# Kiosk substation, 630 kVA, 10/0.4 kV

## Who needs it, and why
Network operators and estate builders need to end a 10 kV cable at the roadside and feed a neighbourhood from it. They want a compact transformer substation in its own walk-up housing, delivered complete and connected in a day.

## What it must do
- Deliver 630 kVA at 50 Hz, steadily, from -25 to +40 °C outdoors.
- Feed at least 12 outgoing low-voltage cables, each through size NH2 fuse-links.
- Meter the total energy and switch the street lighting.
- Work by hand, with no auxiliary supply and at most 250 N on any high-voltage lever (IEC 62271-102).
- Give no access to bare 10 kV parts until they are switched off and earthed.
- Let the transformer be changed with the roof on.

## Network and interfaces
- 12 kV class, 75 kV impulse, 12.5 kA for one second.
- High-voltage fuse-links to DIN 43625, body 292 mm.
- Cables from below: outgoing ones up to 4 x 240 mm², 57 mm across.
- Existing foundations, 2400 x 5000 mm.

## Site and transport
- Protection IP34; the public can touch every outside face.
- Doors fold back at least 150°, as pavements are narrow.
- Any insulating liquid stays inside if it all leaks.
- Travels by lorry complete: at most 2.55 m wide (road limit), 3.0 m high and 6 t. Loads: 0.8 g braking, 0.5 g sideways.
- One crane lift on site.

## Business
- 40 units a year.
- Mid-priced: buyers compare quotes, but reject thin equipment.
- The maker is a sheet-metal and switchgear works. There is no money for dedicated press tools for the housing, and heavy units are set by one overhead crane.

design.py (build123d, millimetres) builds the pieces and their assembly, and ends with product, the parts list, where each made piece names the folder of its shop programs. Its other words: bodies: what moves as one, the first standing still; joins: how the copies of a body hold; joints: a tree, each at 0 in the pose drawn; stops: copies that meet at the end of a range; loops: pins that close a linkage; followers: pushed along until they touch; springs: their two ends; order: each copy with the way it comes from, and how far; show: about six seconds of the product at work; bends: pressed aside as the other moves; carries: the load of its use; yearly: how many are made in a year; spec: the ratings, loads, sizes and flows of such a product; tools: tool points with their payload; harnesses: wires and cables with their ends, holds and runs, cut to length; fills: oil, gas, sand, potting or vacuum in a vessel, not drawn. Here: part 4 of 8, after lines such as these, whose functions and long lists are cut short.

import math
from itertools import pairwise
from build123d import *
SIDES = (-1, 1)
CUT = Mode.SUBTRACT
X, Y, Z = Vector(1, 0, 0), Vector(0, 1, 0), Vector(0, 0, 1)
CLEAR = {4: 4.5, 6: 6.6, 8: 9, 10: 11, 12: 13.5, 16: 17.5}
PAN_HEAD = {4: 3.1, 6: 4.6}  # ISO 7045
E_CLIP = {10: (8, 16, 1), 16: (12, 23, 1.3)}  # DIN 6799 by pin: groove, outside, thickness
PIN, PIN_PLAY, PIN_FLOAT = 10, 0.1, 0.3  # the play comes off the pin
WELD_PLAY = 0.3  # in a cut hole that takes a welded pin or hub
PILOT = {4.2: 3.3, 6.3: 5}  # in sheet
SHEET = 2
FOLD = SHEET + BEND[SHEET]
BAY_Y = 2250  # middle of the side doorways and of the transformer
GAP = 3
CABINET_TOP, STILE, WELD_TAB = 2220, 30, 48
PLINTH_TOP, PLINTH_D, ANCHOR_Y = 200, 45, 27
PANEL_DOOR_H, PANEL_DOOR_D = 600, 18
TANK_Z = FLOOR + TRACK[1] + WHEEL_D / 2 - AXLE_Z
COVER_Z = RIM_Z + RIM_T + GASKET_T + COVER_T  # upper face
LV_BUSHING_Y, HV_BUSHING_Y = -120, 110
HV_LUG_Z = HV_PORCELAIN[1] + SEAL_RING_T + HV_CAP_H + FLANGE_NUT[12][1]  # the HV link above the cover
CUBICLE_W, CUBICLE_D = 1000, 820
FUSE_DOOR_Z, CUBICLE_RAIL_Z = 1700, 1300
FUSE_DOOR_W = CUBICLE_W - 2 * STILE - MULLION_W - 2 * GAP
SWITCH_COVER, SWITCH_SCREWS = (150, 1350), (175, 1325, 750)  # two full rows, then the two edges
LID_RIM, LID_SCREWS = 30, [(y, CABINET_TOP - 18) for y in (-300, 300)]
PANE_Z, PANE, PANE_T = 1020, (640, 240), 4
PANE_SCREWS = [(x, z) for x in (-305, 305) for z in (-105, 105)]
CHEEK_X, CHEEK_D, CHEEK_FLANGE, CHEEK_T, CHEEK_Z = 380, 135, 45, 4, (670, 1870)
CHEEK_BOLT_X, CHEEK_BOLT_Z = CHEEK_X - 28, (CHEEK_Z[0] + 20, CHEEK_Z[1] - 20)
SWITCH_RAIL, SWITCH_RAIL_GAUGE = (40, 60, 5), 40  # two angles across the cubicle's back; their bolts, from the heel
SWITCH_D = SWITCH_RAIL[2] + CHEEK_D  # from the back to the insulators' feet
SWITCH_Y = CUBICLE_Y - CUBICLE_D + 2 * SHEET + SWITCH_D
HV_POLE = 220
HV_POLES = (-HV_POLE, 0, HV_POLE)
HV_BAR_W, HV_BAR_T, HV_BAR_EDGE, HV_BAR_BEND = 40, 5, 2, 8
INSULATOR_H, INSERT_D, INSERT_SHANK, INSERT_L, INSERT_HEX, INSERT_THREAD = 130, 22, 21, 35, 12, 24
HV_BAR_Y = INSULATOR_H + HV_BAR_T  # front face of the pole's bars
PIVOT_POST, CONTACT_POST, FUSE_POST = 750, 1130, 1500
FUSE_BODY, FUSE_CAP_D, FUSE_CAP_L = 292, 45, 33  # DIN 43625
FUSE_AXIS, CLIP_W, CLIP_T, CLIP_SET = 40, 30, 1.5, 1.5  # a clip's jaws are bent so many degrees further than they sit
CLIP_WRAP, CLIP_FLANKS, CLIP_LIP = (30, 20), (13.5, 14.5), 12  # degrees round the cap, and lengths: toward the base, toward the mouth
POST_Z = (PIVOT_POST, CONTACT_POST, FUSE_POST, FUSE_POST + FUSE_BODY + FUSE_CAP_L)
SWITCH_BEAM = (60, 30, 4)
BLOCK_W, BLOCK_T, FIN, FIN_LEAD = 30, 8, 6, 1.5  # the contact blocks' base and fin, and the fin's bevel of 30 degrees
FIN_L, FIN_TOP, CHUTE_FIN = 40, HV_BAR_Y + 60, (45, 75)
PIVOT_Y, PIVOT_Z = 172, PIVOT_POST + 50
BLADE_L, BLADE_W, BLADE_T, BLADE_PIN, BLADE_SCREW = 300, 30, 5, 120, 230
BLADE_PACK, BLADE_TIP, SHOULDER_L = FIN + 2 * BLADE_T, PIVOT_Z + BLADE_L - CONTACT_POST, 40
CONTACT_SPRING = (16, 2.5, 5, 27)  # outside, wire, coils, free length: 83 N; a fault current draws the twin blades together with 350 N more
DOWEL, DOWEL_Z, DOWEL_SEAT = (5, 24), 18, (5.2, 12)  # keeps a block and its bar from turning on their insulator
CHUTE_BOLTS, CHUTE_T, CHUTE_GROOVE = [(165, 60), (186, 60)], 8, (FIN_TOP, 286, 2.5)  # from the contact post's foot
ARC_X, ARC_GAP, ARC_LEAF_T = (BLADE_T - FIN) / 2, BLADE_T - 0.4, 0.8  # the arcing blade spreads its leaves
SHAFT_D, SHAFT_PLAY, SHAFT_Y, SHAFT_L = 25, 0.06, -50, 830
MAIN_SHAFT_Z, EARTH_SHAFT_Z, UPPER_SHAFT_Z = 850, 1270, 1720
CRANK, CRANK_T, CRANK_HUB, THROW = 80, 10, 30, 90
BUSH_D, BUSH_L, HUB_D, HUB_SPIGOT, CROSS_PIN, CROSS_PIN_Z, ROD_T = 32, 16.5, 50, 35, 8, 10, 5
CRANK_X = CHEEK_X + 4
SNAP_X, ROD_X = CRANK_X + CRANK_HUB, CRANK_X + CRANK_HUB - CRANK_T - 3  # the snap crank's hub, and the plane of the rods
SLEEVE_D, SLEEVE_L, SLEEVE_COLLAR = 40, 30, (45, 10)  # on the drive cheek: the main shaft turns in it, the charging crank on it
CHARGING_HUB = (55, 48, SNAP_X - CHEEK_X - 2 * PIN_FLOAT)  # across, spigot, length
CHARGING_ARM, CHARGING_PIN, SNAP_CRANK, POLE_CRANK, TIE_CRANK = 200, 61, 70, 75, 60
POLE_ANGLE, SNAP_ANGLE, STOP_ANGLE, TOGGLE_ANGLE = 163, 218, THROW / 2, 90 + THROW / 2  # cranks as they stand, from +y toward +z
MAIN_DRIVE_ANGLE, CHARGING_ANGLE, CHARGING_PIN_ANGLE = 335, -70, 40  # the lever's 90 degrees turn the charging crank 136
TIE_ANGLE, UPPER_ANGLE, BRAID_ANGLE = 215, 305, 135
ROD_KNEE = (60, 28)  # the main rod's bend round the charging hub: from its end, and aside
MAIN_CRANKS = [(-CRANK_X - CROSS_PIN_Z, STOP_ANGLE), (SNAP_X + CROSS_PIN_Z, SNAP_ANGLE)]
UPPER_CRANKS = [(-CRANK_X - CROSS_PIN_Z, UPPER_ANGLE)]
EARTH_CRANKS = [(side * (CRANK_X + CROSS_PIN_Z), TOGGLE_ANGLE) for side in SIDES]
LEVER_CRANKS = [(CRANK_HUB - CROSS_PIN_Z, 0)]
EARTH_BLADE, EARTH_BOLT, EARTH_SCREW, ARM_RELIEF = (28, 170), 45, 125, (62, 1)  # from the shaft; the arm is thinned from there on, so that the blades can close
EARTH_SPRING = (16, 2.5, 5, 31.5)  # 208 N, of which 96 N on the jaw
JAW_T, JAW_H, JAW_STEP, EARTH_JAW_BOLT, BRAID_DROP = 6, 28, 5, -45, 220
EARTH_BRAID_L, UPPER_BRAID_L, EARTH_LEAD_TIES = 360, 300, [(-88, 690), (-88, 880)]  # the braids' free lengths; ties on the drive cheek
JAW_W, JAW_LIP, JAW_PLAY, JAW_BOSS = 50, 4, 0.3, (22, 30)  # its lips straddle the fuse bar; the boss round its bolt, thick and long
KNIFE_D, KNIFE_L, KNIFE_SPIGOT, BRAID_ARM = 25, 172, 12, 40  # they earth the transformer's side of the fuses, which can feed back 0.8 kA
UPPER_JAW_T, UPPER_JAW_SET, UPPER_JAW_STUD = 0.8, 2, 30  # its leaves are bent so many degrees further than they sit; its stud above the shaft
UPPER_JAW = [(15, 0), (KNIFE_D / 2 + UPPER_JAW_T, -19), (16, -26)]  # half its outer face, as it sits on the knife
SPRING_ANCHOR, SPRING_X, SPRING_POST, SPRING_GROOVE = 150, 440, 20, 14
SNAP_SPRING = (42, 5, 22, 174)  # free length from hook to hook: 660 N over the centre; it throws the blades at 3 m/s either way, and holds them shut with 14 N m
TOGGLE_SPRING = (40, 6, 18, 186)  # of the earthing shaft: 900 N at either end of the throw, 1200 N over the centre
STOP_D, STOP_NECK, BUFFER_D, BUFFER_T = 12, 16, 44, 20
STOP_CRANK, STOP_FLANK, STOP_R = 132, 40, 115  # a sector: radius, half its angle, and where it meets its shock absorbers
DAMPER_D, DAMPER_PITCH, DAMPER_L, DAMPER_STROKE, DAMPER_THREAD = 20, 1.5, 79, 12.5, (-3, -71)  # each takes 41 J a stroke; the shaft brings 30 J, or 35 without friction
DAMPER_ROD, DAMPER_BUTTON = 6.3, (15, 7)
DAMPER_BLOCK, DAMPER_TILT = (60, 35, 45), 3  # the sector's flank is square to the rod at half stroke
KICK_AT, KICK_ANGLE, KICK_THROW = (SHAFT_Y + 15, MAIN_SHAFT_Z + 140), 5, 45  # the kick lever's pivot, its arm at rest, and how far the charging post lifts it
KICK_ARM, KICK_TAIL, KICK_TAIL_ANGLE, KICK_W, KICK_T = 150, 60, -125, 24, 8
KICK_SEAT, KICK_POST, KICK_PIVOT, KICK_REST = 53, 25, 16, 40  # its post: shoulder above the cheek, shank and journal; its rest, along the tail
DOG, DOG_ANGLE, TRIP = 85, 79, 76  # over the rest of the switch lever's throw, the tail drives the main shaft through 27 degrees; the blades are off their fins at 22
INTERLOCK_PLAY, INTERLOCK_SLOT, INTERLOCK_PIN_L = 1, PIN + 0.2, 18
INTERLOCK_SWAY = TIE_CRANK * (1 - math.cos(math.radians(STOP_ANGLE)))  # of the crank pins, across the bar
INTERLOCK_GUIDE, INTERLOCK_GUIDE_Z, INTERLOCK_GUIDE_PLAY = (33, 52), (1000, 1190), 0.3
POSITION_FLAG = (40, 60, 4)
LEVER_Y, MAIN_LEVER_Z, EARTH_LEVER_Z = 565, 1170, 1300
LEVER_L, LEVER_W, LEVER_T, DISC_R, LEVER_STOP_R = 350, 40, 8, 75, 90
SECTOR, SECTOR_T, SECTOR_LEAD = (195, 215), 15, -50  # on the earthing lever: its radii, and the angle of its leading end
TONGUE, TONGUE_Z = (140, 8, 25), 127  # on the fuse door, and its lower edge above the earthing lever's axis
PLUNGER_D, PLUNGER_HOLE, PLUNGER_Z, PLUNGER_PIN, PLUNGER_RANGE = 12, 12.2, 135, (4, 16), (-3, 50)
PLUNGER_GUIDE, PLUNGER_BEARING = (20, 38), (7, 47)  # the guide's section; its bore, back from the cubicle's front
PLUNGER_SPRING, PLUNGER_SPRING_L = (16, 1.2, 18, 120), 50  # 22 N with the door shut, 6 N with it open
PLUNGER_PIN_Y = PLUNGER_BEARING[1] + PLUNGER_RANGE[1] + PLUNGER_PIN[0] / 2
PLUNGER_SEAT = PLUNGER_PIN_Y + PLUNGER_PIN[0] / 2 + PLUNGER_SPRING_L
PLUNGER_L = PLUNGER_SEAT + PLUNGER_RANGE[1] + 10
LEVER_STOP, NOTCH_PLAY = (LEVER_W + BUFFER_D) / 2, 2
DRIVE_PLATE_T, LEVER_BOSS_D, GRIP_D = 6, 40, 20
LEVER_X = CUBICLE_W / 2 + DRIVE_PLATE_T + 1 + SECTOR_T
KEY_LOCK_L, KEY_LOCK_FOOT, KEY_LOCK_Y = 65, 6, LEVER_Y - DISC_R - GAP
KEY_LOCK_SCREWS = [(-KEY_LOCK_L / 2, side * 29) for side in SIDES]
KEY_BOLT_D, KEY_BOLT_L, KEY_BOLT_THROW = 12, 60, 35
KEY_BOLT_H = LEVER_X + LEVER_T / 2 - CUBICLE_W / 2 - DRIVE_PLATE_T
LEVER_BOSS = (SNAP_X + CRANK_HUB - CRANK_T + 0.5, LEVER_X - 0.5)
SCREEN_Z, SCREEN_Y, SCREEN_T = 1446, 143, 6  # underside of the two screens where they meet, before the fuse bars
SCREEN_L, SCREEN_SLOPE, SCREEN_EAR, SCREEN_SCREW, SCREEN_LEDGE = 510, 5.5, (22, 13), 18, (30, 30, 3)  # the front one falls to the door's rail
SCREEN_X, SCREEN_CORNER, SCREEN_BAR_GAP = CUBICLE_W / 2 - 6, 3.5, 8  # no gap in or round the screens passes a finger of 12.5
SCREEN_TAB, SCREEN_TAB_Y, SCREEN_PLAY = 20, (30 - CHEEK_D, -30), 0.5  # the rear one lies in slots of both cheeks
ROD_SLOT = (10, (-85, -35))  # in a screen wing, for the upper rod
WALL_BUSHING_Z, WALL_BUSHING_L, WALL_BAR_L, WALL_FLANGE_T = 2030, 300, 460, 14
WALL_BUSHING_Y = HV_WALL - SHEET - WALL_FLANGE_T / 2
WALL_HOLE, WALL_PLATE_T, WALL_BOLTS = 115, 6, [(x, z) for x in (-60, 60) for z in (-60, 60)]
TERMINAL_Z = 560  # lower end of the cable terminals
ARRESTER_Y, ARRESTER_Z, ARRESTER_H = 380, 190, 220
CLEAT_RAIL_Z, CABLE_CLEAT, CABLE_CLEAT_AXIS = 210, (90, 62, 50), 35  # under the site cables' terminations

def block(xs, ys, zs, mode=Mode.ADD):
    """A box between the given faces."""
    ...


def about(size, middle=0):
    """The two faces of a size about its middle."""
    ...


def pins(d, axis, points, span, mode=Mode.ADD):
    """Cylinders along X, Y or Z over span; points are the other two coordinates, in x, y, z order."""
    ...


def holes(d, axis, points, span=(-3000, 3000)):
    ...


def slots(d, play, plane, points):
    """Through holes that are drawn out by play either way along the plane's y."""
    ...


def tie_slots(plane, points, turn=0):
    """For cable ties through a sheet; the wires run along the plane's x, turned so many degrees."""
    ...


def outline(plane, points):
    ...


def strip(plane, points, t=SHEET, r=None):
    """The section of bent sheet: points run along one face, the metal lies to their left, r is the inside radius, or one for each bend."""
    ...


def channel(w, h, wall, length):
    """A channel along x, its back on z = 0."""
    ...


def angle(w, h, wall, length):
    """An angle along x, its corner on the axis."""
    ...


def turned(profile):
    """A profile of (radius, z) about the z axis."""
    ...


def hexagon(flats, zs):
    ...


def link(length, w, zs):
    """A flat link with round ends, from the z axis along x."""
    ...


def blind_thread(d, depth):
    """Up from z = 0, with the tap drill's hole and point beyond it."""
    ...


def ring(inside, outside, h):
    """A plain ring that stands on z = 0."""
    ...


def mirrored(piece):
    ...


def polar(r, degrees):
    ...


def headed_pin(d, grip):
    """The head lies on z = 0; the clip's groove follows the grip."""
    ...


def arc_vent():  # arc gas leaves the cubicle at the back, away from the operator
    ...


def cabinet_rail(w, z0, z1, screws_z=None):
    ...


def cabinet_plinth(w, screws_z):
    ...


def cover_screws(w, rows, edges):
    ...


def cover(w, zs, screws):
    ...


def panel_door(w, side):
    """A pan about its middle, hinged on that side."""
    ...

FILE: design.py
def make_cubicle_back():
    with BuildPart() as part:
        block(about(CUBICLE_W - 10), (0, SHEET), (PLINTH_TOP - 15, CABINET_TOP - SHEET))
        block(about(2 * HV_POLE + 240), (0, SHEET), about(220, WALL_BUSHING_Z), CUT)
        holes(CLEAR[8], Y, [(side * CHEEK_BOLT_X, z) for side in SIDES for z in CHEEK_BOLT_Z])
        arc_vent()
    return part.part


def make_switch_rail():
    """Leads the switch's weight and the pull of its rods into the cubicle's sides; its long leg lies on the back, on y = 0."""
    with BuildPart() as part:
        angle(*SWITCH_RAIL, CUBICLE_W - 2 * SHEET - WELD_PLAY)
        holes(CLEAR[8], Y, [(side * CHEEK_BOLT_X, SWITCH_RAIL_GAUGE) for side in SIDES])
    return part.part


def make_cubicle_plinth():
    return cabinet_plinth(CUBICLE_W, SWITCH_SCREWS[0])


def make_cubicle_rail():
    return cabinet_rail(CUBICLE_W, CUBICLE_RAIL_Z, FUSE_DOOR_Z - PANEL_DOOR_H / 2 - GAP, SWITCH_SCREWS[1])


def make_cubicle_fascia():
    return cabinet_rail(CUBICLE_W, FUSE_DOOR_Z + PANEL_DOOR_H / 2 + GAP, CABINET_TOP - SHEET)


def make_cubicle_roof():
    """Screwed between the sides once the switch has been lowered in."""
    x = CUBICLE_W / 2 - SHEET
    with BuildPart() as part:
        extrude(strip(Plane.XZ, [(x, SHEET - LID_RIM), (x, SHEET), (-x, SHEET), (-x, SHEET - LID_RIM)]), CUBICLE_D / 2 - 8, both=True)
        block(about(2 * (x - FOLD - SHEET)), about(CUBICLE_D), (0, SHEET))
        holes(PILOT[6.3], X, [(y, z - CABINET_TOP + SHEET) for y, z in LID_SCREWS])
    return part.part


def make_switch_cover():
    with BuildPart() as part:
        cover(CUBICLE_W, SWITCH_COVER, cover_screws(CUBICLE_W, SWITCH_SCREWS[:2], SWITCH_SCREWS[2:]))
        with BuildSketch(Plane.XZ):
            with Locations((0, PANE_Z)):
                RectangleRounded(PANE[0] - 60, PANE[1] - 60, 15)
        extrude(amount=SHEET, mode=CUT)
        holes(CLEAR[6], Y, [(x, PANE_Z + z) for x, z in PANE_SCREWS])
    return part.part


def make_window_pane():
    with BuildPart() as part:
        block(about(PANE[0]), (0, PANE_T), about(PANE[1]))
        holes(CLEAR[6], Y, PANE_SCREWS)
    return part.part


def make_fuse_door():
    with BuildPart() as part:
        panel_door(FUSE_DOOR_W, 1)
    return part.part


def make_screen_ledge():
    with BuildPart() as part:
        angle(*SCREEN_LEDGE, SCREEN_L)
        holes(6, Z, [(0, SCREEN_SCREW)])
    return part.part


def make_fuse_screen():
    """With the rear screen and its wings it parts the fuse compartment from the live switch below; its ears reach behind the stiles."""
    w, reach = SCREEN_EAR
    with BuildPart() as part:
        block(about(2 * SCREEN_X), about(SCREEN_L), (0, SCREEN_T))
        for side in SIDES:
            block((side * (SCREEN_X - w), side * SCREEN_X), (0, SCREEN_L / 2 + reach), (0, SCREEN_T))
        fillet(part.edges().filter_by(Axis.Z), SCREEN_CORNER)
        holes(CLEAR[6], Z, [(side * (CUBICLE_W / 2 - SHEET - SCREEN_SCREW), 0) for side in SIDES])
    return part.part


def make_rear_screen():
    """Between the switch's cheeks, over the earthing blades' sweep; it is notched round the cheeks' flanges and the fuse bars."""
    x, zs = CHEEK_X - CHEEK_T - GAP, (0, SCREEN_T)
    with BuildPart() as part:
        block(about(2 * x), (GAP - SWITCH_D, SCREEN_Y - GAP), zs)
        for y in SCREEN_TAB_Y:
            block(about(2 * (CHEEK_X + SCREEN_T)), about(SCREEN_TAB, y), zs)
        for side in SIDES:
            for ys in ((-CHEEK_T - GAP, GAP), (-SWITCH_D, CHEEK_T + GAP - CHEEK_D)):
                block((side * (CHEEK_X - CHEEK_FLANGE - GAP), side * x), ys, zs, CUT)
        for pole in HV_POLES:
            block(about(HV_BAR_W + 2 * SCREEN_BAR_GAP, pole), (INSULATOR_H - SCREEN_BAR_GAP, SCREEN_Y), zs, CUT)
        fillet(part.edges().filter_by(Axis.Z), SCREEN_CORNER)
    return part.part


def make_screen_wing():
    """Welded to a cheek's outer face, on x = 0; it closes the way to the cubicle's side."""
    w, ys = ROD_SLOT
    with BuildPart() as part:
        block((0, SCREEN_X - GAP - CHEEK_X), (GAP - SWITCH_D, SCREEN_Y - GAP), about(CHEEK_T))
        fillet(part.edges().filter_by(Axis.Z), SCREEN_CORNER)
        block(about(w, ROD_X - CHEEK_X), ys, about(CHEEK_T), CUT)
    return part.part


def make_arrester_rail():
    with BuildPart() as part:
        channel(*SWITCH_BEAM, CUBICLE_W - 2 * SHEET)
        holes(CLEAR[12], Z, [(x, 0) for x in (*HV_POLES, CHEEK_X)])
    return part.part


def make_cleat_rail():
    with BuildPart() as part:
        channel(*SWITCH_BEAM, CUBICLE_W - 2 * SHEET)
        holes(8, Z, [(x + side * CABLE_CLEAT[0] / 3, 0) for x in HV_POLES for side in SIDES])
    return part.part


def make_cable_cleat():
    """Its foot lies on z = 0, and the cable runs along y."""
    w, h, length = CABLE_CLEAT
    with BuildPart() as part:
        block(about(w), about(length), (0, h))
        chamfer(part.edges().filter_by(Axis.Y).group_by(Axis.Z)[-1], 4)
        holes(32, Y, [(0, CABLE_CLEAT_AXIS)])
        block(about(w), about(length), about(3, CABLE_CLEAT_AXIS), CUT)
        for d, zs in ((8, (-8, h)), (13, (h, h + 8))):  # its screws draw the halves together, and into the rail
            pins(d, Z, [(side * w / 3, 0) for side in SIDES], zs)
    return part.part


def make_arrester():
    sheds = [point for z in range(40, ARRESTER_H - 20, 35) for point in ((28, z), (50, z), (50, z + 3), (28, z + 12))]
    with BuildPart() as part:
        turned([(0, 0), (28, 0), *sheds, (28, ARRESTER_H), (0, ARRESTER_H)])
        for z in (0, ARRESTER_H):
            holes(12, Z, [(0, 0)], about(50, z))
    return part.part


# Load-break switch with fuses and earthing blades


def switch_cheek():
    """The web's outer face lies on x = 0, the flanges point to -x."""
    z0, z1 = CHEEK_Z
    section = strip(Plane.XY.offset(z0), [(-CHEEK_FLANGE, -CHEEK_D), (0, -CHEEK_D), (0, 0), (-CHEEK_FLANGE, 0)], CHEEK_T)
    with BuildPart() as part:
        extrude(section, z1 - z0)
        holes(BUSH_D, X, [(SHAFT_Y, z) for z in (MAIN_SHAFT_Z, EARTH_SHAFT_Z, UPPER_SHAFT_Z)])
        holes(8, Y, [(CHEEK_BOLT_X - CHEEK_X, z) for z in CHEEK_BOLT_Z], (-CHEEK_D, -CHEEK_D / 2))
        for y in SCREEN_TAB_Y:
            block((-CHEEK_T, 0), about(SCREEN_TAB + SCREEN_PLAY, y), (SCREEN_Z, SCREEN_Z + SCREEN_T + SCREEN_PLAY), CUT)
    return part.part


def make_drive_cheek():
    with BuildPart() as part:
        add(switch_cheek())
        holes(CLEAR[8], Y, [(CHEEK_BOLT_X - CHEEK_X, z) for z in POST_Z], (-CHEEK_D / 2, 0))
        holes(CLEAR[12], X, [(-CHEEK_D / 2, EARTH_SHAFT_Z - BRAID_DROP)])  # the earthing shaft's braid and the earth lead
        tie_slots(Plane.YZ, EARTH_LEAD_TIES, 90)
        holes(SLEEVE_D + WELD_PLAY, X, [(SHAFT_Y, MAIN_SHAFT_Z)])
        holes(STOP_D + WELD_PLAY, X, [KICK_AT, kick_rest()])
    return part.part


def kick_rest():
    """The pin against which the kick lever's weight lays its tail."""
    tail = KICK_ANGLE + KICK_TAIL_ANGLE
    point = Vector(KICK_AT) + polar(KICK_REST, tail) + polar((KICK_W + STOP_D) / 2, tail - 90)
    return point.X, point.Y


def make_spring_cheek():
    with BuildPart() as part:
        add(mirrored(switch_cheek()))
        holes(STOP_D + WELD_PLAY, X, [(SHAFT_Y, EARTH_SHAFT_Z - SPRING_ANCHOR)])
    return part.part


def make_switch_beam():
    """Welded to the spring cheek; the drive cheek is bolted on, over the shafts."""
    with BuildPart() as part:
        channel(*SWITCH_BEAM, 2 * (CHEEK_X - 10))
        holes(CLEAR[12], Z, [(x, 0) for x in HV_POLES])
        holes(8, Z, [(CHEEK_BOLT_X, 0)])
    return part.part


def make_post_insulator():
    """Its foot lies on the beam, behind the cheeks' flanges; the upper insert stands proud, so that the bar is clamped on metal."""
    h = INSULATOR_H + CHEEK_T - 1
    ribs = [point for z in (30, 55, 80, 105) for point in ((26, z - 7), (38, z - 3), (38, z + 3), (26, z + 7))]
    with BuildPart() as part:
        turned([(0, 0), (30, 0), (30, 12), *ribs, (25, h), (0, h)])
        fillet([edge for edge in part.edges().filter_by(GeomType.CIRCLE) if 13 < edge.center().Z < h - 1], 2.5)
        with Locations(*insert_places()):
            add(insert_body(), mode=CUT)
        holes(DOWEL_SEAT[0], Z, [(0, -DOWEL_Z)], (h - DOWEL_SEAT[1], h))
    return part.part


def insert_places():
    return [at(), facing((0, 0, INSULATOR_H + CHEEK_T), -Z, X)]


def insert_body():
    """The hexagon and the knurled shank key it in the resin; the round end keeps the field even."""
    with BuildPart() as part:
        pins(INSERT_SHANK, Z, [(0, 0)], (0, INSERT_L))
        fillet(part.edges().group_by(Axis.Z)[-1], 5)
        hexagon(INSERT_D, (0, INSERT_HEX))
    return part.part


def make_post_insert():
    with BuildPart() as part:
        add(insert_body())
        blind_thread(12, INSERT_THREAD)
    return part.part


def hv_bar(zs, bolts):
    """Flat bar with round edges, its back on y = 0."""
    with BuildSketch(Plane.XY.offset(zs[0])) as section:
        RectangleRounded(HV_BAR_W, HV_BAR_T, HV_BAR_EDGE, align=(Align.CENTER, Align.MIN))
    extrude(section.sketch, zs[1] - zs[0])
    holes(CLEAR[12], Y, [(0, z) for z in bolts])


def make_cable_terminal():  # DIN 43673 bar end 40
    with BuildPart() as part:
        hv_bar((0, PIVOT_Z + FIN_L / 2 - TERMINAL_Z), (20, 60, PIVOT_POST - TERMINAL_Z))
        holes(DOWEL[0], Y, [(0, PIVOT_POST + DOWEL_Z - TERMINAL_Z)])
    return part.part


def make_fuse_bar():
    with BuildPart() as part:
        hv_bar((0, FUSE_POST - CONTACT_POST + 40), [z - CONTACT_POST + 20 for z in (CONTACT_POST, EARTH_SHAFT_Z + EARTH_JAW_BOLT, FUSE_POST)])
        holes(DOWEL[0], Y, [(0, 20 + DOWEL_Z)])
    return part.part


def make_top_bar():
    """From the upper earthing jaw and fuse clip back to the wall bushing; the origin is the upper insulator's head."""
    top, end = WALL_BUSHING_Z + 1.5 * HV_BAR_T - POST_Z[3], WALL_BUSHING_Y + WALL_BAR_L / 2 - SWITCH_Y - INSULATOR_H
    with BuildPart() as part:
        extrude(strip(Plane.YZ, [(HV_BAR_T, UPPER_SHAFT_Z - CLIP_W / 2 - POST_Z[3]), (HV_BAR_T, top), (end - 40, top)], HV_BAR_T, HV_BAR_BEND), HV_BAR_W / 2, both=True)
        holes(CLEAR[12], Y, [(0, 0)])
        holes(CLEAR[12], Z, [(0, end - 20)])
        holes(6, Y, [(0, UPPER_SHAFT_Z + UPPER_JAW_STUD - POST_Z[3])])
        fillet(part.edges().filter_by(Axis.Y).group_by(Axis.Z)[0], 5)
    return part.part


def make_hv_link():
    """From a transformer bushing's stem, at the origin, up to the wall bushing."""
    top = WALL_BUSHING_Z + HV_BAR_T / 2 - TANK_Z - COVER_Z - HV_LUG_Z
    end = WALL_BUSHING_Y - WALL_BAR_L / 2 - BAY_Y - HV_BUSHING_Y
    with BuildPart() as part:
        extrude(strip(Plane.YZ, [(-20, 0), (200, 0), (200 + top, top), (end + 40, top)], HV_BAR_T, HV_BAR_BEND), HV_BAR_W / 2, both=True)
        holes(CLEAR[12], Z, [(0, 0)])
        with BuildSketch(Plane.XY.offset(top)):  # the slot takes up where the transformer stands
            with Locations((0, end + 20)):
                SlotCenterToCenter(8, CLEAR[12], rotation=90)
        extrude(amount=HV_BAR_T, mode=CUT)
    return part.part


def make_wall_bushing():
    half = WALL_BUSHING_L / 2
    ribs = [point for z in (50, 85, 120) for point in ((38, z - 9), (54, z - 4), (54, z + 4), (38, z + 9))]
    side = [(45, WALL_FLANGE_T / 2), *ribs, (34, half), (0, half)]
    with BuildPart() as part:
        turned([(r, -z) for r, z in side[::-1]] + side)
        fillet([edge for edge in part.edges().filter_by(GeomType.CIRCLE) if WALL_FLANGE_T < abs(edge.center().Z) < half - 1], 3)
        with BuildSketch():
            RectangleRounded(150, 150, 15)
        extrude(amount=WALL_FLANGE_T / 2, both=True)
        holes(CLEAR[6], Z, WALL_BOLTS)
        add(make_bushing_bar(), mode=CUT)
    return part.part


def make_bushing_bar():
    with BuildPart() as part:
        with BuildSketch():
            RectangleRounded(HV_BAR_W, HV_BAR_T, HV_BAR_EDGE)
        extrude(amount=WALL_BAR_L / 2, both=True)
        holes(CLEAR[12], Y, [(0, k * (WALL_BAR_L / 2 - 20)) for k in (-1, 0, 1)])  # the resin keys into the middle one
    return part.part


def contact_fin(plane, foot, top, length):
    """Its edge is bevelled to lead the blades on."""
    half = [(FIN / 2, foot), (FIN / 2, top - FIN_LEAD / math.tan(math.radians(30))), (FIN / 2 - FIN_LEAD, top)]
    extrude(outline(plane, half + [(-x, y) for x, y in half[::-1]]), length)


def make_pivot_block():
    """The origin is the foot of its insulator, as for the other parts of a pole."""
    z = PIVOT_Z - PIVOT_POST
    with BuildPart() as part:
        block(about(BLOCK_W), (HV_BAR_Y, HV_BAR_Y + BLOCK_T), (-20, z + FIN_L / 2))
        block(about(FIN), (HV_BAR_Y, PIVOT_Y + 18), about(FIN_L, z))
        holes(CLEAR[12], Y, [(0, 0)])
        holes(DOWEL[0], Y, [(0, DOWEL_Z)])
        holes(PIN, X, [(PIVOT_Y, z)])
    return part.part


def make_contact_block():
    with BuildPart() as part:
        block(about(BLOCK_W), (HV_BAR_Y, HV_BAR_Y + BLOCK_T), (BLADE_TIP - FIN_L, CHUTE_FIN[1]))
        contact_fin(Plane.XY.offset(BLADE_TIP - FIN_L), HV_BAR_Y, FIN_TOP, FIN_L)
        block(about(ARC_GAP, ARC_X), (HV_BAR_Y, FIN_TOP), CHUTE_FIN)  # carries the arc chute
        holes(CLEAR[12], Y, [(0, 0)])
        holes(DOWEL[0], Y, [(0, DOWEL_Z)])
        holes(CLEAR[6], X, CHUTE_BOLTS)
    return part.part


def make_right_arc_leaf():
    """Its contact face lies on x = 0; the lip leads the arcing blade in."""
    low, high = CHUTE_FIN
    with BuildPart() as part:
        extrude(outline(Plane.YZ, [(155, low), (198, low), (198, 10), (255, 0), (255, 30), (215, high), (155, high)]), ARC_LEAF_T)
        fillet(part.edges().filter_by(Axis.X).filter_by_position(Axis.Y, 0, 250), 4)
        extrude(strip(Plane.XY, [Vector(0, 270) + polar(10, 78), (0, 270), (0, 255)], ARC_LEAF_T, 2), 30)
        holes(CLEAR[6], X, CHUTE_BOLTS)
    return part.part


def make_left_arc_leaf():
    return mirrored(make_right_arc_leaf())


def make_right_arc_cheek():
    """The arc burns gas out of its face on x = 0; the leaf springs in the groove."""
    with BuildPart() as part:
        extrude(outline(Plane.YZ, [(156, -20), (230, -25), (330, -64), (340, 20), (260, CHUTE_FIN[1]), (156, CHUTE_FIN[1])]), CHUTE_T)
        fillet(part.edges().filter_by(Axis.X), 8)
        block((0, CHUTE_GROOVE[2]), CHUTE_GROOVE[:2], about(200), CUT)
        holes(CLEAR[6], X, CHUTE_BOLTS)
    return part.part


def make_left_arc_cheek():
    return mirrored(make_right_arc_cheek())


def make_earth_jaw():
    """On the back of the fuse bar, level with the earthing shaft; its lips keep it from turning, and its boss is tapped M12."""
    thick, boss = JAW_BOSS[0], about(JAW_BOSS[1], EARTH_JAW_BOLT)
    zs = (boss[0], BLADE_W / 2 - JAW_STEP)
    with BuildPart() as part:
        block(about(JAW_W), (-JAW_T, JAW_LIP), zs)
        block(about(HV_BAR_W + JAW_PLAY), (0, JAW_LIP), zs, CUT)
        block(about(JAW_W), (-thick, 0), boss)
        contact_fin(Plane.XZ, *about(BLADE_W), JAW_H)
        holes(12, Y, [(0, EARTH_JAW_BOLT)])
    return part.part


def make_upper_jaw():
    """Two sprung leaves, between which a round knife wipes in from below; the base lies on y = 0."""
    with BuildPart() as part:
        extrude(strip(Plane.XY, UPPER_JAW[::-1] + [(-x, y) for x, y in UPPER_JAW], UPPER_JAW_T, 2), CLIP_W / 2, both=True)
        block(about(20), (-UPPER_JAW_T, 0), (0, UPPER_JAW_STUD))
        pins(20, Y, [(0, UPPER_JAW_STUD)], (-UPPER_JAW_T, 0))
        holes(CLEAR[6], Y, [(0, UPPER_JAW_STUD)])
    return part.part


def make_earth_knife():
    """Its spigot is welded through the upper shaft, whose axis crosses at z = 0."""
    with BuildPart() as part:
        pins(KNIFE_D, Z, [(0, 0)], (SHAFT_D / 2, KNIFE_L))
        pins(KNIFE_SPIGOT - PIN_PLAY, Z, [(0, 0)], (2 - SHAFT_D / 2, SHAFT_D / 2))
        for end, edge in ((0, 1), (-1, 2)):
            chamfer(part.edges().group_by(Axis.Z)[end], edge)
    return part.part


def make_fuse_clip():
    """Two sprung jaws round a DIN 43625 cap of 45; the base lies on y = 0."""
    under, over = CLIP_WRAP
    knee = Vector(0, FUSE_AXIS) + polar(FUSE_CAP_D / 2 / math.cos(math.radians(under + over) / 2), (over - under) / 2)
    root, mouth = knee - polar(CLIP_FLANKS[0], 90 - under), knee + polar(CLIP_FLANKS[1], 90 + over)
    half = [(root.X, CLIP_T)] + [(p.X, p.Y) for p in (root, knee, mouth, mouth + polar(CLIP_LIP, 60))]
    radii = [3, 3, FUSE_CAP_D / 2, 3]
    with BuildPart() as part:
        extrude(strip(Plane.XY, half[::-1] + [(-x, y) for x, y in half], CLIP_T, radii[::-1] + radii), CLIP_W / 2, both=True)
        holes(CLEAR[12], Y, [(0, 0)], (0, CLIP_T))
    return part.part


def make_hv_fuse():
    with BuildPart() as part:
        pins(FUSE_CAP_D, Z, [(0, 0)], about(FUSE_BODY + 2 * FUSE_CAP_L))
        pins(66, Z, [(0, 0)], about(FUSE_BODY))
    return part.part


def make_main_blade():
    """Flat parts that swing lie along x from their axis, which is z."""
    with BuildPart() as part:
        block((-BLADE_W / 2, BLADE_L), about(BLADE_W), about(BLADE_T))
        fillet(part.edges().filter_by(Axis.Z), 10)
        holes(PIN, Z, [(x, 0) for x in (0, BLADE_PIN, BLADE_SCREW)])
    return part.part


def make_arcing_blade():
    """Brazed inside one main blade, and thinner than the fin; it leaves the arc leaves after the blades have left the fin."""
    x0, x1 = BLADE_SCREW - 50, BLADE_SCREW + 16
    with BuildPart() as part:
        points = [(x0, 15), (x0, -15), (x0 + 28, -43), (BLADE_L + 65, -43), (BLADE_L + 65, -28), (x1, -28), (x1, 15)]
        extrude(outline(Plane.XY, points), BLADE_T / 2, both=True)
        fillet(part.edges().filter_by(Axis.Z), 5)
        holes(CLEAR[PIN], Z, [(BLADE_SCREW, 0)])
    return part.part


def make_earth_blade():
    with BuildPart() as part:
        block(EARTH_BLADE, about(BLADE_W), about(BLADE_T))
        fillet(part.edges().filter_by(Axis.Z), 5)
        holes(CLEAR[10], Z, [(EARTH_BOLT, 0), (EARTH_SCREW, 0)])
    return part.part


def pinned_link(length, w):
    with BuildPart() as part:
        link(length, w, about(ROD_T))
        holes(PIN, Z, [(0, 0), (length, 0)])
    return part.part


def crank_pin(y, z, degrees, r=CRANK):
    """Where the pin of a crank on the axis at y, z stands."""
    u, v = polar(r, degrees)
    return Vector(0, y + u, z + v)


ROD_ENDS = {  # the driving pin and the driven one
    "Main rod": (crank_pin(LEVER_Y, MAIN_LEVER_Z, MAIN_DRIVE_ANGLE), crank_pin(SHAFT_Y, MAIN_SHAFT_Z, CHARGING_PIN_ANGLE, CHARGING_PIN)),
    "Earth rod": (crank_pin(LEVER_Y, EARTH_LEVER_Z, TOGGLE_ANGLE), crank_pin(SHAFT_Y, EARTH_SHAFT_Z, TOGGLE_ANGLE)),
    "Upper rod": (crank_pin(SHAFT_Y, EARTH_SHAFT_Z, TIE_ANGLE, TIE_CRANK), crank_pin(SHAFT_Y, UPPER_SHAFT_Z, UPPER_ANGLE, TIE_CRANK)),
}
SPRING_POSTS = {  # the plane of the spring, and its two posts
    "Snap spring": (SPRING_X + CRANK_HUB, crank_pin(SHAFT_Y, MAIN_SHAFT_Z, CHARGING_ANGLE, CHARGING_ARM), crank_pin(SHAFT_Y, MAIN_SHAFT_Z, SNAP_ANGLE, SNAP_CRANK)),
    "Toggle spring": (-SPRING_X, crank_pin(SHAFT_Y, EARTH_SHAFT_Z, -90, SPRING_ANCHOR), crank_pin(SHAFT_Y, EARTH_SHAFT_Z, TOGGLE_ANGLE)),
}


def rod_length(name):
    near, far = ROD_ENDS[name]
    return (far - near).length


def make_pushrod():
    return pinned_link((Vector(0, PIVOT_Y, PIVOT_Z + BLADE_PIN) - crank_pin(SHAFT_Y, MAIN_SHAFT_Z, POLE_ANGLE, POLE_CRANK)).length, 28)


def make_main_rod():
    end = Vector(rod_length("Main rod"), 0)
    knee = end - ROD_KNEE
    with BuildPart() as part:
        with BuildSketch():
            SlotCenterPoint(knee / 2, knee, 45)
            SlotCenterPoint((knee + end) / 2, end, BLADE_W)
        extrude(amount=ROD_T / 2, both=True)
        holes(PIN, Z, [(0, 0), (end.X, 0)])
    return part.part


def make_earth_rod():
    return pinned_link(rod_length("Earth rod"), 35)


def make_upper_rod():
    return pinned_link(rod_length("Upper rod"), 25)

def make_interlock_bar():
    """A pin of the main shaft runs in its foot and holds its top under a pin of the earthing shaft, which can thus turn no further than the main shaft has opened."""
    with BuildPart() as part:
        link(INTERLOCK_SWAY, BLADE_W, about(ROD_T))
        block(about(BLADE_W, INTERLOCK_SWAY / 2), (0, EARTH_SHAFT_Z - MAIN_SHAFT_Z - STOP_D / 2 - INTERLOCK_PLAY), about(ROD_T))
        slots(INTERLOCK_SLOT, INTERLOCK_SWAY / 2 + INTERLOCK_PLAY, Plane.YX, [(0, INTERLOCK_SWAY / 2)])
    return part.part


def make_interlock_guide():
    """Welded to the spring cheek's outer face, on x = 0; the bar slides through both ears."""
    (reach, w), (low, high) = INTERLOCK_GUIDE, INTERLOCK_GUIDE_Z
    with BuildPart() as part:
        extrude(strip(Plane.XZ, [(-reach, low), (0, low), (0, high), (-reach, high)], CHEEK_T), w / 2, both=True)
        block(about(ROD_T + INTERLOCK_GUIDE_PLAY, CHEEK_X - ROD_X), about(BLADE_W + INTERLOCK_GUIDE_PLAY), (low, high), CUT)
    return part.part


def make_interlock_pin():
    with BuildPart() as part:
        pins(STOP_D, Z, [(0, 0)], (-INTERLOCK_PIN_L, 0))
    return part.part


def cross_hole(z, degrees=0, d=CROSS_PIN):
    """For a crank's spring pin, square to the crank."""
    with Locations(Plane((0, 0, z), z_dir=(*polar(1, degrees + 90), 0)).location):
        Cylinder(d / 2, 2 * HUB_D, mode=CUT)


def shaft(span, cranks):
    with BuildPart() as part:
        pins(SHAFT_D - SHAFT_PLAY, Z, [(0, 0)], span)
        for z, degrees in cranks:
            cross_hole(z, degrees)
    return part.part


def make_main_shaft():
    return shaft((-SHAFT_L / 2, SHAFT_L / 2 + CRANK_HUB), MAIN_CRANKS)


def make_earth_shaft():
    return shaft(about(SHAFT_L), EARTH_CRANKS)


def make_upper_shaft():
    with BuildPart() as part:
        add(shaft((-SHAFT_L / 2, SHAFT_L / 2 - CRANK_HUB), UPPER_CRANKS))
        for z in HV_POLES:
            cross_hole(z, 0, KNIFE_SPIGOT)
    return part.part


def make_lever_shaft():
    """From the inner end of its crank's hub, at z = 0, to the lever's outer face."""
    return shaft((0, LEVER_X + LEVER_T - LEVER_BOSS[0] + 0.5 + CRANK_HUB), LEVER_CRANKS)


def crank_arm(length, boss, seat, d, bolts):
    """A plate about z = 0 that is welded on a seat of that diameter."""
    link(length, BLADE_W, about(CRANK_T))
    pins(boss, Z, [(0, 0)], about(CRANK_T))
    holes(seat + WELD_PLAY, Z, [(0, 0)])
    holes(d, Z, [(x, 0) for x in bolts])


def make_pole_crank():
    with BuildPart() as part:
        crank_arm(POLE_CRANK, SHAFT_D + 20, SHAFT_D, PIN, [POLE_CRANK])
    return part.part


def make_earth_arm():
    """As thick as the jaw where the twin blades are bolted on."""
    start, deep = ARM_RELIEF
    with BuildPart() as part:
        link(EARTH_SCREW, BLADE_W, about(FIN))
        pins(SHAFT_D + 20, Z, [(0, 0)], about(FIN))
        block((start, EARTH_BLADE[1]), about(BLADE_W), (FIN / 2 - deep, FIN / 2), CUT)
        holes(SHAFT_D + WELD_PLAY, Z, [(0, 0)])
        holes(CLEAR[10], Z, [(EARTH_BOLT, 0), (EARTH_SCREW, 0)])
    return part.part


def make_braid_arm():
    """Tapped M12 for the upper shaft's braid; it also keeps that shaft in its bushes."""
    with BuildPart() as part:
        crank_arm(BRAID_ARM, SHAFT_D + 20, SHAFT_D, 12, [BRAID_ARM])
    return part.part


def make_crank_hub():
    """It starts at z = 0; the crank is welded on the spigot at its far end."""
    with BuildPart() as part:
        pins(HUB_D, Z, [(0, 0)], (0, CRANK_HUB - CRANK_T))
        pins(HUB_SPIGOT, Z, [(0, 0)], (0, CRANK_HUB))
        for end in (0, -1):
            chamfer(part.edges().group_by(Axis.Z)[end], 1)
        holes(SHAFT_D, Z, [(0, 0)])
        cross_hole(CROSS_PIN_Z)
    return part.part


def make_drive_crank():
    with BuildPart() as part:
        crank_arm(CRANK, HUB_D + 10, HUB_SPIGOT, PIN, [CRANK])
    return part.part


def side_arm(r, degrees, w=BLADE_W, t=CRANK_T):
    tip = Vector(polar(r, degrees))
    with BuildSketch() as arm:
        SlotCenterPoint(tip / 2, tip, w)
    extrude(arm.sketch, t / 2, both=True)


def second_arm(r, degrees, d=PIN):
    """For a pin."""
    side_arm(r, degrees)
    holes(d, Z, [polar(r, degrees)])


def make_spring_crank():
    with BuildPart() as part:
        second_arm(TIE_CRANK, TOGGLE_ANGLE - TIE_ANGLE)
        second_arm(TIE_CRANK, TOGGLE_ANGLE - STOP_ANGLE, STOP_D + WELD_PLAY)
        crank_arm(CRANK, HUB_D + 10, HUB_SPIGOT, STOP_D + WELD_PLAY, [CRANK])
    return part.part


def make_upper_crank():
    with BuildPart() as part:
        crank_arm(TIE_CRANK, HUB_D + 10, HUB_SPIGOT, PIN, [TIE_CRANK])
    return part.part


def make_snap_crank():
    with BuildPart() as part:
        side_arm(DOG, DOG_ANGLE - SNAP_ANGLE)  # the dog, for the kick lever
        crank_arm(SNAP_CRANK, HUB_D + 10, HUB_SPIGOT, STOP_D + WELD_PLAY, [SNAP_CRANK])
    return part.part


def make_kick_lever():
    """Once the spring is past its centre, the charging post lifts the arm, and the tail drives the dog: the hand lever can't reach OFF with the blades shut."""
    with BuildPart() as part:
        link(KICK_ARM, KICK_W, about(KICK_T))
        side_arm(KICK_TAIL, KICK_TAIL_ANGLE, KICK_W, KICK_T)
        pins(KICK_PIVOT + KICK_W, Z, [(0, 0)], about(KICK_T))
        holes(KICK_PIVOT, Z, [(0, 0)])
    return part.part


def make_position_flag():
    """On the main shaft, whose axis is z: it faces the window while the blades are shut, and lies edge-on when they are open."""
    (w, h, t), r = POSITION_FLAG, (SHAFT_D - SHAFT_PLAY) / 2
    with BuildPart() as part:
        block((r, r + h), about(t), about(w))
        fillet(part.edges().filter_by(Axis.Y).group_by(Axis.X)[-1], 10)
    return part.part


def make_stop_crank():
    with BuildPart() as part:
        with BuildSketch():
            Polygon((0, 0), *[polar(2 * STOP_CRANK, side * STOP_FLANK) for side in SIDES], align=None)
            Circle(STOP_CRANK, mode=Mode.INTERSECT)
        extrude(amount=CRANK_T / 2, both=True)
        crank_arm(TIE_CRANK, HUB_D + 10, HUB_SPIGOT, PIN, [TIE_CRANK])
    return part.part


def make_damper_block():
    """Welded on the spring cheek and tapped M20 x 1.5; the stop crank comes to rest on its mitred face, at z = 0."""
    h, w, length = DAMPER_BLOCK
    with BuildPart() as part:
        block(about(h), about(w), (-length, length))
        split(bisect_by=Plane.XY.rotated((DAMPER_TILT, 0, 0)), keep=Keep.BOTTOM)
        holes(DAMPER_D, Z, [(0, 0)])
    return part.part


def make_shock_absorber():
    """Its front lies on z = 0."""
    with BuildPart() as part:
        pins(DAMPER_D - 2 * DAMPER_PITCH, Z, [(0, 0)], (-DAMPER_L, 0))
        pins(DAMPER_D, Z, [(0, 0)], DAMPER_THREAD)
        for side in SIDES:  # spanner flats
            block(about(DAMPER_D), (side * 7.4, side * DAMPER_D), (-DAMPER_L, 6 - DAMPER_L), CUT)
        holes(DAMPER_ROD + 0.2, Z, [(0, 0)], (-DAMPER_STROKE - 2 * DAMPER_ROD - 2, 0))
    return part.part


def make_absorber_rod():
    (d, h), neck = DAMPER_BUTTON, DAMPER_STROKE + 3
    with BuildPart() as part:
        pins(DAMPER_ROD, Z, [(0, 0)], (-2 * DAMPER_ROD, neck))
        pins(d, Z, [(0, 0)], (neck, neck + h))
        chamfer(part.edges().group_by(Axis.Z)[-1], 0.3 * h)
    return part.part


def make_absorber_nut():
    with BuildPart() as part:
        hexagon(30, (0, 10))
        holes(DAMPER_D, Z, [(0, 0)])
    return part.part


def make_charging_crank():
    """The lever turns it, free of the main shaft, and so carries the spring's end over the centre."""
    hub, spigot, _ = CHARGING_HUB
    with BuildPart() as part:
        second_arm(CHARGING_PIN, CHARGING_PIN_ANGLE - CHARGING_ANGLE)
        link(CHARGING_ARM, LEVER_W, about(CRANK_T))
        crank_arm(CHARGING_ARM, hub + 15, spigot, STOP_D + WELD_PLAY, [CHARGING_ARM])
    return part.part


def make_charging_hub():
    hub, spigot, length = CHARGING_HUB
    with BuildPart() as part:
        pins(hub, Z, [(0, 0)], (0, length + PIN_FLOAT - CRANK_T))
        pins(spigot, Z, [(0, 0)], (0, length))
        holes(SLEEVE_D, Z, [(0, 0)])
    return part.part


def make_cheek_sleeve():
    """z = 0 is the cheek's outer face; the collar is welded to its inner one."""
    collar, length = SLEEVE_COLLAR
    with BuildPart() as part:
        pins(collar, Z, [(0, 0)], (-CHEEK_T - length, -CHEEK_T))
        pins(SLEEVE_D - PIN_PLAY, Z, [(0, 0)], (-CHEEK_T, SLEEVE_L))
        chamfer(part.edges().group_by(Axis.Z)[-1], 0.5)
        holes(BUSH_D, Z, [(0, 0)])
    return part.part


def welded_post(foot, profile):
    """A spigot, and a foot that is welded round and spreads the load into the plate."""
    r = STOP_D / 2
    with BuildPart() as part:
        turned([(0, -CHEEK_T), (r - 0.5, -CHEEK_T), (r, 0.5 - CHEEK_T), (r, 0), (foot / 2, 0), (foot / 2, CHEEK_T), *profile, (0, profile[-1][1])])
        chamfer(part.edges().filter_by(GeomType.CIRCLE).group_by(Axis.Z)[-1], 1)
    return part.part


def spring_post(foot, length):
    """The spring's hook lies in the groove, length above the plate."""
    r, (low, high) = SPRING_POST / 2, about(TOGGLE_SPRING[1] + 1, length)
    return welded_post(foot, [(r, CHEEK_T + foot / 2 - r), (r, low), (SPRING_GROOVE / 2, low), (SPRING_GROOVE / 2, high), (r, high), (r, length + TOGGLE_SPRING[0] / 2 + 2)])


def make_anchor_post():
    return spring_post(45, SPRING_X - CHEEK_X)


def make_crank_post():
    return spring_post(22, SPRING_X - CRANK_X - CRANK_HUB)


def make_charging_post():
    return spring_post(28, SPRING_X - CRANK_X)


def make_kick_post():
    """The kick lever turns on its journal, between the shoulder and a clip."""
    groove, _, t = E_CLIP[KICK_PIVOT]
    foot, shank, r, seat = 45, KICK_POST / 2, (KICK_PIVOT - PIN_PLAY) / 2, KICK_SEAT + KICK_T + PIN_FLOAT
    back = seat + t + 0.1
    return welded_post(foot, [(shank, CHEEK_T + foot / 2 - shank), (shank, KICK_SEAT), (r, KICK_SEAT), (r, seat), (groove / 2, seat), (groove / 2, back), (r, back), (r, back + 3)])


def make_rest_pin():
    with BuildPart() as part:
        pins(STOP_D, Z, [(0, 0)], (-CHEEK_T, KICK_SEAT + KICK_T + 2))
    return part.part


def make_stop_pin():
    """The buffer is pushed over its head."""
    r, neck = STOP_NECK / 2, CHEEK_T + BUFFER_T
    return welded_post(28, [(r, CHEEK_T), (r, neck), (r + 1, neck), (r + 1, neck + 3)])


def make_lever_buffer():  # 90 Shore A, for the hand levers: it takes 20 J in 8 mm
    return ring(STOP_NECK, BUFFER_D, BUFFER_T)


def spring_ends(name):
    """The middle of each hook's wire, on the far side of a post's groove."""
    x, a, b = SPRING_POSTS[name]
    wire = {"Snap spring": SNAP_SPRING, "Toggle spring": TOGGLE_SPRING}[name][1]
    beyond = (b - a).normalized() * ((SPRING_GROOVE + wire) / 2)
    return a - beyond + X * x, b + beyond + X * x


def coil_spring(sizes, length):
    outside, wire, _, _ = sizes
    return ring(outside - 2 * wire, outside, length)


def shaft_spring(name, sizes):
    outside, wire, _, _ = sizes
    a, b = spring_ends(name)
    r, length = (outside - wire) / 2, (b - a).length
    with BuildPart() as part:
        pins(outside, Z, [(0, 0)], (r, length - r))
        holes(outside - 2 * wire, Z, [(0, 0)])
        for z, way in ((r, Y), (length - r, -Y)):
            with BuildSketch(Plane((r, 0, z))) as section:
                Circle((wire - PIN_PLAY) / 2)
            revolve(section.sketch, Axis((0, 0, z), way), 180)
        block(about(outside + wire), about(outside + wire), (0, length), Mode.INTERSECT)
    return part.part


def make_snap_spring():
    return shaft_spring("Snap spring", SNAP_SPRING)


def make_toggle_spring():
    return shaft_spring("Toggle spring", TOGGLE_SPRING)


def make_contact_spring():
    return coil_spring(CONTACT_SPRING, SHOULDER_L - BLADE_PACK)


def make_earth_spring():
    return coil_spring(EARTH_SPRING, SHOULDER_L - BLADE_PACK)


def make_link_pin():
    return headed_pin(PIN, BLADE_PACK)


def slotted_pin(d, length):
    with BuildPart() as part:
        pins(d, Z, [(0, 0)], (-length, 0))
        chamfer(part.edges().filter_by(GeomType.CIRCLE), d / 10)
        holes(0.6 * d, Z, [(0, 0)])
        block(about(d / 8), (-d, 0), (-length, 0), CUT)
    return part.part


def make_spring_pin():
    return slotted_pin(CROSS_PIN, HUB_D)


def make_pole_dowel():
    return slotted_pin(*DOWEL)


def make_plunger_pin():
    return slotted_pin(*PLUNGER_PIN)


def make_shaft_bush():
    with BuildPart() as part:
        turned([(12.53, -BUSH_L), (BUSH_D / 2, -BUSH_L), (BUSH_D / 2, 0), (19.5, 0), (19.5, 3.5), (12.53, 3.5)])
    return part.part


def make_lever_boss():
    return ring(SHAFT_D, LEVER_BOSS_D, LEVER_BOSS[1] - LEVER_BOSS[0])


def make_hand_lever():
    """Lever and interlock disc: the other disc can turn only while this one's notch faces it."""
    with BuildPart() as part:
        link(LEVER_L, LEVER_W, (0, LEVER_T))
        pins(2 * DISC_R, Z, [(0, 0)], (0, LEVER_T))
        holes(2 * (DISC_R + NOTCH_PLAY), Z, [(MAIN_LEVER_Z - EARTH_LEVER_Z, 0)])
        block((-DISC_R, KEY_BOLT_THROW - DISC_R), about(KEY_BOLT_D + 1), (0, LEVER_T), CUT)  # for the key interlock's bolt
        holes(SHAFT_D + WELD_PLAY, Z, [(0, 0)])
        holes(GRIP_D + WELD_PLAY, Z, [(LEVER_L, 0)])
    return part.part


def make_lever_grip():
    with BuildPart() as part:
        pins(GRIP_D, Z, [(0, 0)], (0, 120))
        chamfer(part.edges().group_by(Axis.Z)[-1], 2)
    return part.part


def make_door_sector():
    """On the earthing lever's inner face: it stands before the fuse door's tongue until the last degree of the throw."""
    inside, outside = SECTOR
    with BuildPart() as part:
        with BuildSketch():
            Circle(outside)
            Circle(inside, mode=CUT)
            Polygon((0, 0), polar(2 * outside, SECTOR_LEAD), (2 * outside, TONGUE_Z - GAP), (0, TONGUE_Z - GAP), align=None, mode=Mode.INTERSECT)
        extrude(amount=-SECTOR_T)
    return part.part


def make_door_tongue():
    with BuildPart() as part:
        block(*map(about, TONGUE))
    return part.part


def make_door_plunger():
    """It follows the opening door's tongue out over the sector's end, and so keeps the earthing lever down. Its tip is at z = 0."""
    with BuildPart() as part:
        pins(PLUNGER_D, Z, [(0, 0)], (0, PLUNGER_L))
        holes(PLUNGER_PIN[0], X, [(0, PLUNGER_PIN_Y)])
    return part.part


def make_plunger_guide():
    """The spring lies in its window, and the plunger's tail in the slot behind."""
    t, h = PLUNGER_GUIDE
    end = PLUNGER_L - PLUNGER_RANGE[0]
    with BuildPart() as part:
        block(about(t), about(h), (PLUNGER_BEARING[0], end + 10))
        block(about(t), about(PLUNGER_SPRING[0] + 2), (PLUNGER_BEARING[1], PLUNGER_SEAT), CUT)
        block(about(t), about(PLUNGER_D + 0.5), (PLUNGER_SEAT, end), CUT)
        holes(PLUNGER_HOLE, Z, [(0, 0)], PLUNGER_BEARING)
    return part.part


def make_plunger_spring():
    return coil_spring(PLUNGER_SPRING, PLUNGER_SPRING_L)


def make_key_interlock():
    """Its bolt meets the earthing lever's slot only when both ends of the fuses are earthed; that frees the one key to the transformer bay."""
    with BuildPart() as part:
        block((-KEY_LOCK_L, 0), about(40), (0, 30))
        block(about(24, -KEY_LOCK_L / 2), about(74), (0, KEY_LOCK_FOOT))
        fillet(part.edges().filter_by(Axis.Z), 2)
        pins(24, Z, [(20 - KEY_LOCK_L, 0)], (30, 45))
        block(about(9, 20 - KEY_LOCK_L), about(2.5), (25, 45), CUT)  # keyway
        holes(KEY_BOLT_D + 0.1, X, [(0, KEY_BOLT_H)], (-KEY_BOLT_L, 0))
        for d, zs in ((6, (-DRIVE_PLATE_T, 0)), (12, (0, KEY_LOCK_FOOT + PAN_HEAD[6]))):  # its captive one-way screws
            pins(d, Z, KEY_LOCK_SCREWS, zs)
    return part.part


def make_key_bolt():
    with BuildPart() as part:
        pins(KEY_BOLT_D, X, [(0, KEY_BOLT_H)], (-KEY_BOLT_L, 0))
        chamfer(part.edges().group_by(Axis.X)[-1], 1)
    return part.part


# Where each copy stands, what holds it and when it goes in

PLACES, BODIES = {}, {"frame": []}
JOINS, JOINTS, STOPS, LOOPS, FOLLOWERS, SPRINGS, BENDS, HARNESSES = [], [], [], [], [], [], [], []
PHASES = {1: "brown", 2: "black", 3: "grey"}  # IEC 60445
BOND_WIRE, EARTH_WIRE = "6 mm2 flex green-yellow", "95 mm2 flex green-yellow"


def at(x=0, y=0, z=0, turn=0):
    return Location((x, y, z), (0, 0, turn))


def facing(point, z, x=None):
    return Plane(point, x_dir=x, z_dir=z).location


def swung(x, y, z, degrees, axis=X):
    """For what turns about x: its own x points so many degrees from +y toward +z."""
    return facing((x, y, z), axis, (0, *polar(1, degrees)))


def swing_to(s, h, gap):
    """The angle at which a door's point, s along it and h in front of its axis, meets a wall that lies gap behind the axis."""
    return 180 + math.degrees(math.asin(gap / math.hypot(s, h)) - math.atan2(h, s))
